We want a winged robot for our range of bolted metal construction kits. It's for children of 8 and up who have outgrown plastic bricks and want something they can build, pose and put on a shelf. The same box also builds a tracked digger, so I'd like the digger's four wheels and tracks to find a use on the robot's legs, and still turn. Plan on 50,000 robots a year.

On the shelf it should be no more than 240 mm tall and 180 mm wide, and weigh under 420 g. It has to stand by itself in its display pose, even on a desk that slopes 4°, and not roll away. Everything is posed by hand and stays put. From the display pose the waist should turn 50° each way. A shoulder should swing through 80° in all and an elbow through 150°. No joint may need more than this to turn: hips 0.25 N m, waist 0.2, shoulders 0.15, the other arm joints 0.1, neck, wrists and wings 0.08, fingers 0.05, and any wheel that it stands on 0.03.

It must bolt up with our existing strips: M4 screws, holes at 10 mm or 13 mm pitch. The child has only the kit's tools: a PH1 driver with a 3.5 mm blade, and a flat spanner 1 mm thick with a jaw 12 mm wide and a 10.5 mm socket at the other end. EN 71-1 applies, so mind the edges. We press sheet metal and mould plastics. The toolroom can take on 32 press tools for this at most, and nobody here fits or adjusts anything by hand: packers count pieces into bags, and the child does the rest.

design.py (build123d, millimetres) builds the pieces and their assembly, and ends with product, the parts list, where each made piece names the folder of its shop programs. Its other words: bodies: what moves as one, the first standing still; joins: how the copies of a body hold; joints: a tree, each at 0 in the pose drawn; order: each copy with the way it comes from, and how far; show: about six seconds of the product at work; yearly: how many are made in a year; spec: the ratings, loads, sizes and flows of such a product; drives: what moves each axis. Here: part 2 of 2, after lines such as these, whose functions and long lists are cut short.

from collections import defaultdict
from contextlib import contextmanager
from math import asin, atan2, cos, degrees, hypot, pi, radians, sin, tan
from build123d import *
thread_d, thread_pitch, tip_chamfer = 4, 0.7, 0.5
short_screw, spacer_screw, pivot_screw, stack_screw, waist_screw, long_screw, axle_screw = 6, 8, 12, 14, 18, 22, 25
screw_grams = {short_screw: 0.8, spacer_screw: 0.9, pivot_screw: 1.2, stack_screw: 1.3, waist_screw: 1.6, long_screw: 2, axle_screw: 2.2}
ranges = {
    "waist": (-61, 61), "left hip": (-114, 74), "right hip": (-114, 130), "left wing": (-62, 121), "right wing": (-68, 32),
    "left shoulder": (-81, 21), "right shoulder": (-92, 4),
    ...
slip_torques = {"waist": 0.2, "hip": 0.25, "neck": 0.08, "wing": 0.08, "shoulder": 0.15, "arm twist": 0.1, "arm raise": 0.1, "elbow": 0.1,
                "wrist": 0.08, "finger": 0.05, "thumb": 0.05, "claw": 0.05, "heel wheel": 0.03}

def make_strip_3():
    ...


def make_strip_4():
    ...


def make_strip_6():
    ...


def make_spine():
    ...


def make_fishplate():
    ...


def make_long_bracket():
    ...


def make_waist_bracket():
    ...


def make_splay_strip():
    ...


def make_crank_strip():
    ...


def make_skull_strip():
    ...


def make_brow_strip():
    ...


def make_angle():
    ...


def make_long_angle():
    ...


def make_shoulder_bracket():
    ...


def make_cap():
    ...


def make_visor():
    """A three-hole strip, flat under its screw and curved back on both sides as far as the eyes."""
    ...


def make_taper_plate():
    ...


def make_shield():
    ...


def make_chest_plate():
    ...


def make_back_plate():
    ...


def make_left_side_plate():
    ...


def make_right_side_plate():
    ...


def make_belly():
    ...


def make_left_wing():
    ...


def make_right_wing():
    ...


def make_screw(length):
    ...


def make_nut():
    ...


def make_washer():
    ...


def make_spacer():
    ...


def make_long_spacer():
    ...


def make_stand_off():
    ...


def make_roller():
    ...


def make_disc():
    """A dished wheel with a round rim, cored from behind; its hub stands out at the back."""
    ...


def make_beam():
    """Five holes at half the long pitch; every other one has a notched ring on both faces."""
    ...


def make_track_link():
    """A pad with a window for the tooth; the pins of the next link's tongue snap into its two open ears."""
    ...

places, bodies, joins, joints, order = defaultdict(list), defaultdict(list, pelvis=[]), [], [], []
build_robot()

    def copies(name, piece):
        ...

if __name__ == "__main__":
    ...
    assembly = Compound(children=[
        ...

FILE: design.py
        *copies("Track link", make_track_link()),  # Track link
        *copies("Waist bracket", make_waist_bracket()),  # Waist bracket
        *copies("Belly", make_belly()),  # Belly
        *copies("Left side plate", make_left_side_plate()),  # Left side plate
        *copies("Right side plate", make_right_side_plate()),  # Right side plate
        *copies("Shield", make_shield()),  # Shield
        *copies("Chest plate", make_chest_plate()),  # Chest plate
        *copies("Collar", make_crank_strip()),  # Collar
        *copies("Arm guard", make_long_bracket()),  # Arm guard
        *copies("Beam", make_beam()),  # Beam
        *copies("Chest disc", make_disc()),  # Chest disc
        *copies("Strip 3", make_strip_3()),  # Strip 3
        *copies("Strip 4", make_strip_4()),  # Strip 4
        *copies("Strip 6", make_strip_6()),  # Strip 6
        *copies("Spine", make_spine()),  # Spine
        *copies("Long bracket", make_long_bracket()),  # Long bracket
        *copies("Back plate", make_back_plate()),  # Back plate
        *copies("Roller", make_roller()),  # Roller
        *copies("Left wing", make_left_wing()),  # Left wing
        *copies("Right wing", make_right_wing()),  # Right wing
        *copies("Angle", make_angle()),  # Angle
        *copies("Taper plate", make_taper_plate()),  # Taper plate
        *copies("Visor", make_visor()),  # Visor
        *copies("Horns", make_splay_strip()),  # Horns
        *copies("Skull strip", make_skull_strip()),  # Skull strip
        *copies("Shoulder bracket", make_shoulder_bracket()),  # Shoulder bracket
        *copies("Arm strip", make_strip_4()),  # Arm strip
        *copies("Long angle", make_long_angle()),  # Long angle
        *copies("Thumb", make_fishplate()),  # Thumb
        *copies("Fishplate", make_fishplate()),  # Fishplate
        *copies("Claw", make_cap()),  # Claw
        *copies("Brow strip", make_brow_strip()),  # Brow strip
        *copies("Corner bracket", make_angle()),  # Corner bracket
        *copies("Green spacer", make_spacer()),  # Green spacer
        *copies("Yellow spacer", make_spacer()),  # Yellow spacer
        *copies("Black spacer", make_spacer()),  # Black spacer
        *copies("Red spacer", make_long_spacer()),  # Red spacer
        *copies("Stand-off", make_stand_off()),  # Stand-off
        *copies("Screw M4x6", make_screw(short_screw)),  # Screw M4x6
        *copies("Screw M4x8", make_screw(spacer_screw)),  # Screw M4x8
        *copies("Screw M4x12", make_screw(pivot_screw)),  # Screw M4x12
        *copies("Screw M4x14", make_screw(stack_screw)),  # Screw M4x14
        *copies("Screw M4x18", make_screw(waist_screw)),  # Screw M4x18
        *copies("Screw M4x22", make_screw(long_screw)),  # Screw M4x22
        *copies("Screw M4x25", make_screw(axle_screw)),  # Screw M4x25
        *copies("Patched screw M4x6", make_screw(short_screw)),  # Patched screw M4x6
        *copies("Patched screw M4x22", make_screw(long_screw)),  # Patched screw M4x22
        *copies("Nut", make_nut()),  # Nut
        *copies("Washer", make_washer()),  # Washer
    ])

bright, orange = "nickel", "#f7830f paint"
pressed = {
    "Hip bracket": ("hip_bracket", bright), "Leg plate": ("leg_plate", orange), "Cross bracket": ("cross_bracket", bright),
    "Knee guard": ("horns", orange), "Instep": ("instep", bright), "Collar": ("collar", orange), "Arm guard": ("long_bracket", bright),
    "Toe cap": ("toe_cap", orange), "Claw": ("claw", bright), "Brow strip": ("brow_strip", bright), "Corner bracket": ("angle", bright), "Splay strip": ("splay_strip", bright), "Horns": ("horns", orange),
    "Toe strip": ("splay_strip", bright), "Waist bracket": ("waist_bracket", bright), "Belly": ("belly", bright),
    "Left side plate": ("left_side_plate", orange), "Right side plate": ("right_side_plate", orange),
    "Shield": ("shield", orange), "Chest plate": ("chest_plate", orange), "Back plate": ("back_plate", orange),
    "Strip 3": ("strip_3", bright), "Strip 4": ("strip_4", bright), "Arm strip": ("arm_strip", orange), "Strip 6": ("strip_6", bright), "Spine": ("spine", bright),
    "Long bracket": ("long_bracket", bright), "Left wing": ("left_wing", orange), "Right wing": ("right_wing", orange),
    "Angle": ("angle", bright), "Long angle": ("long_angle", bright), "Taper plate": ("taper_plate", bright),
    "Visor": ("visor", bright), "Skull strip": ("skull_strip", orange), "Shoulder bracket": ("shoulder_bracket", bright),
    "Thumb": ("thumb", orange), "Fishplate": ("fishplate", bright),
}
moulded = {
    "Sprocket": ("sprocket", "ABS", "#1445c8"), "Track link": ("track_link", "PP", "black"),
    "Beam": ("beam", "ABS", "#ff7a3c"), "Chest disc": ("disc", "ABS", "#ffa928"), "Roller": ("roller", "ABS", "black"),
    "Green spacer": ("spacer", "ABS", "#a4e645"), "Yellow spacer": ("spacer", "ABS", "#ffa928"), "Black spacer": ("spacer", "ABS", "black"),
    "Red spacer": ("long_spacer", "ABS", "#f5242c"), "Stand-off": ("stand_off", "ABS", "black"),
}

product = {
    "name": "Metal construction kit robot",
    "yearly": 50000,
    "pieces": {
        **{name: {"folder": folder, "material": "steel DC01", "finish": finish} for name, (folder, finish) in pressed.items()},
        **{name: {"folder": folder, "material": material, "finish": f"{colour} plastic"} for name, (folder, material, colour) in moulded.items()},
        **{f"{kind} M4x{length}": {"bought": f"construction kit screw M4x{length}, small pan head, cross recess ISO 4757 H1, class 4.8{patch}", "material": "steel", "finish": bright,
                                   "grams": screw_grams[length], "threads": [{"male": True, "d": thread_d, "pitch": thread_pitch, "from": [0, 0, 0], "to": [0, 0, -length]}]}
           for kind, patch, lengths in (("Screw", "", tuple(screw_grams)), ("Patched screw", ", nylon patch on the thread for at least 0.05 N m", (short_screw, long_screw)))
           for length in lengths},
        "Nut": {"bought": "ISO4032 M4", "finish": bright, "grams": 0.8},
        "Washer": {"bought": "plastic washer M4, 4.3 x 12 x 1, wide, nylon", "material": "pa66", "finish": "black plastic", "grams": 0.11},
    },
    # Collars, beams, guards, feet, thigh covers, throat strip, fingertip and the pieces of the head hang on one screw or two in line.
    # They can be forced round, but are drawn tight and count as fixed
    "bodies": dict(bodies),
    "joins": joins,
    "joints": joints,
    "drives": [],  # no motor: every pivot is set by hand and stays by the friction of its screw; the knee wheels run free
    "order": order,
    "show": [
        {"move": {"neck": 40, "waist": 25, "left wing": 30, "right wing": 25}, "seconds": 0.9},
        {"move": {"neck": -40, "waist": -25, "left wing": 0, "right wing": 0, "left arm raise": 40, "right arm raise": 35}, "seconds": 1},
        {"move": {"neck": 0, "waist": 0, "left arm twist": -25, "right arm twist": -20, "left elbow": -40, "right elbow": -40}, "seconds": 0.9},
        {"move": {"left wrist": 90, "right wrist": 90, "left thumb": -25, "left inner finger": -40, "left outer finger": -40, "right finger": 45, "right claw": 40}, "seconds": 0.9},
        {"move": dict.fromkeys((*ranges, "left wrist", "right wrist"), 0), "seconds": 0.9},
        {"move": {"left shoulder": 12, "right shoulder": -50, "right hip": 40, "right knee wheel": 180, "right heel wheel": 180}, "seconds": 0.7},
        {"move": {"left shoulder": -50, "right shoulder": 0, "right hip": 0, "left hip": 40, "left knee wheel": 180, "left heel wheel": 180}, "seconds": 0.8},
        {"move": {"left shoulder": 0, "left hip": 0}, "seconds": 0.5},
    ],
    # It stands on its toe strips and on a flat link of each heel wheel, a base 25 long, and tips on a slope of more than 5 degrees.
    # Waist and arms turned far back bring its weight over the heel axles: the wheels' drag holds it there, and a bow at the hips brings it back.
    "spec": {
        "grams": 375,
        "loads": [{"joint": joint["name"], "newton_metres": torque} for joint in joints for kind, torque in slip_torques.items() if joint["name"].endswith(kind)],
    },
}
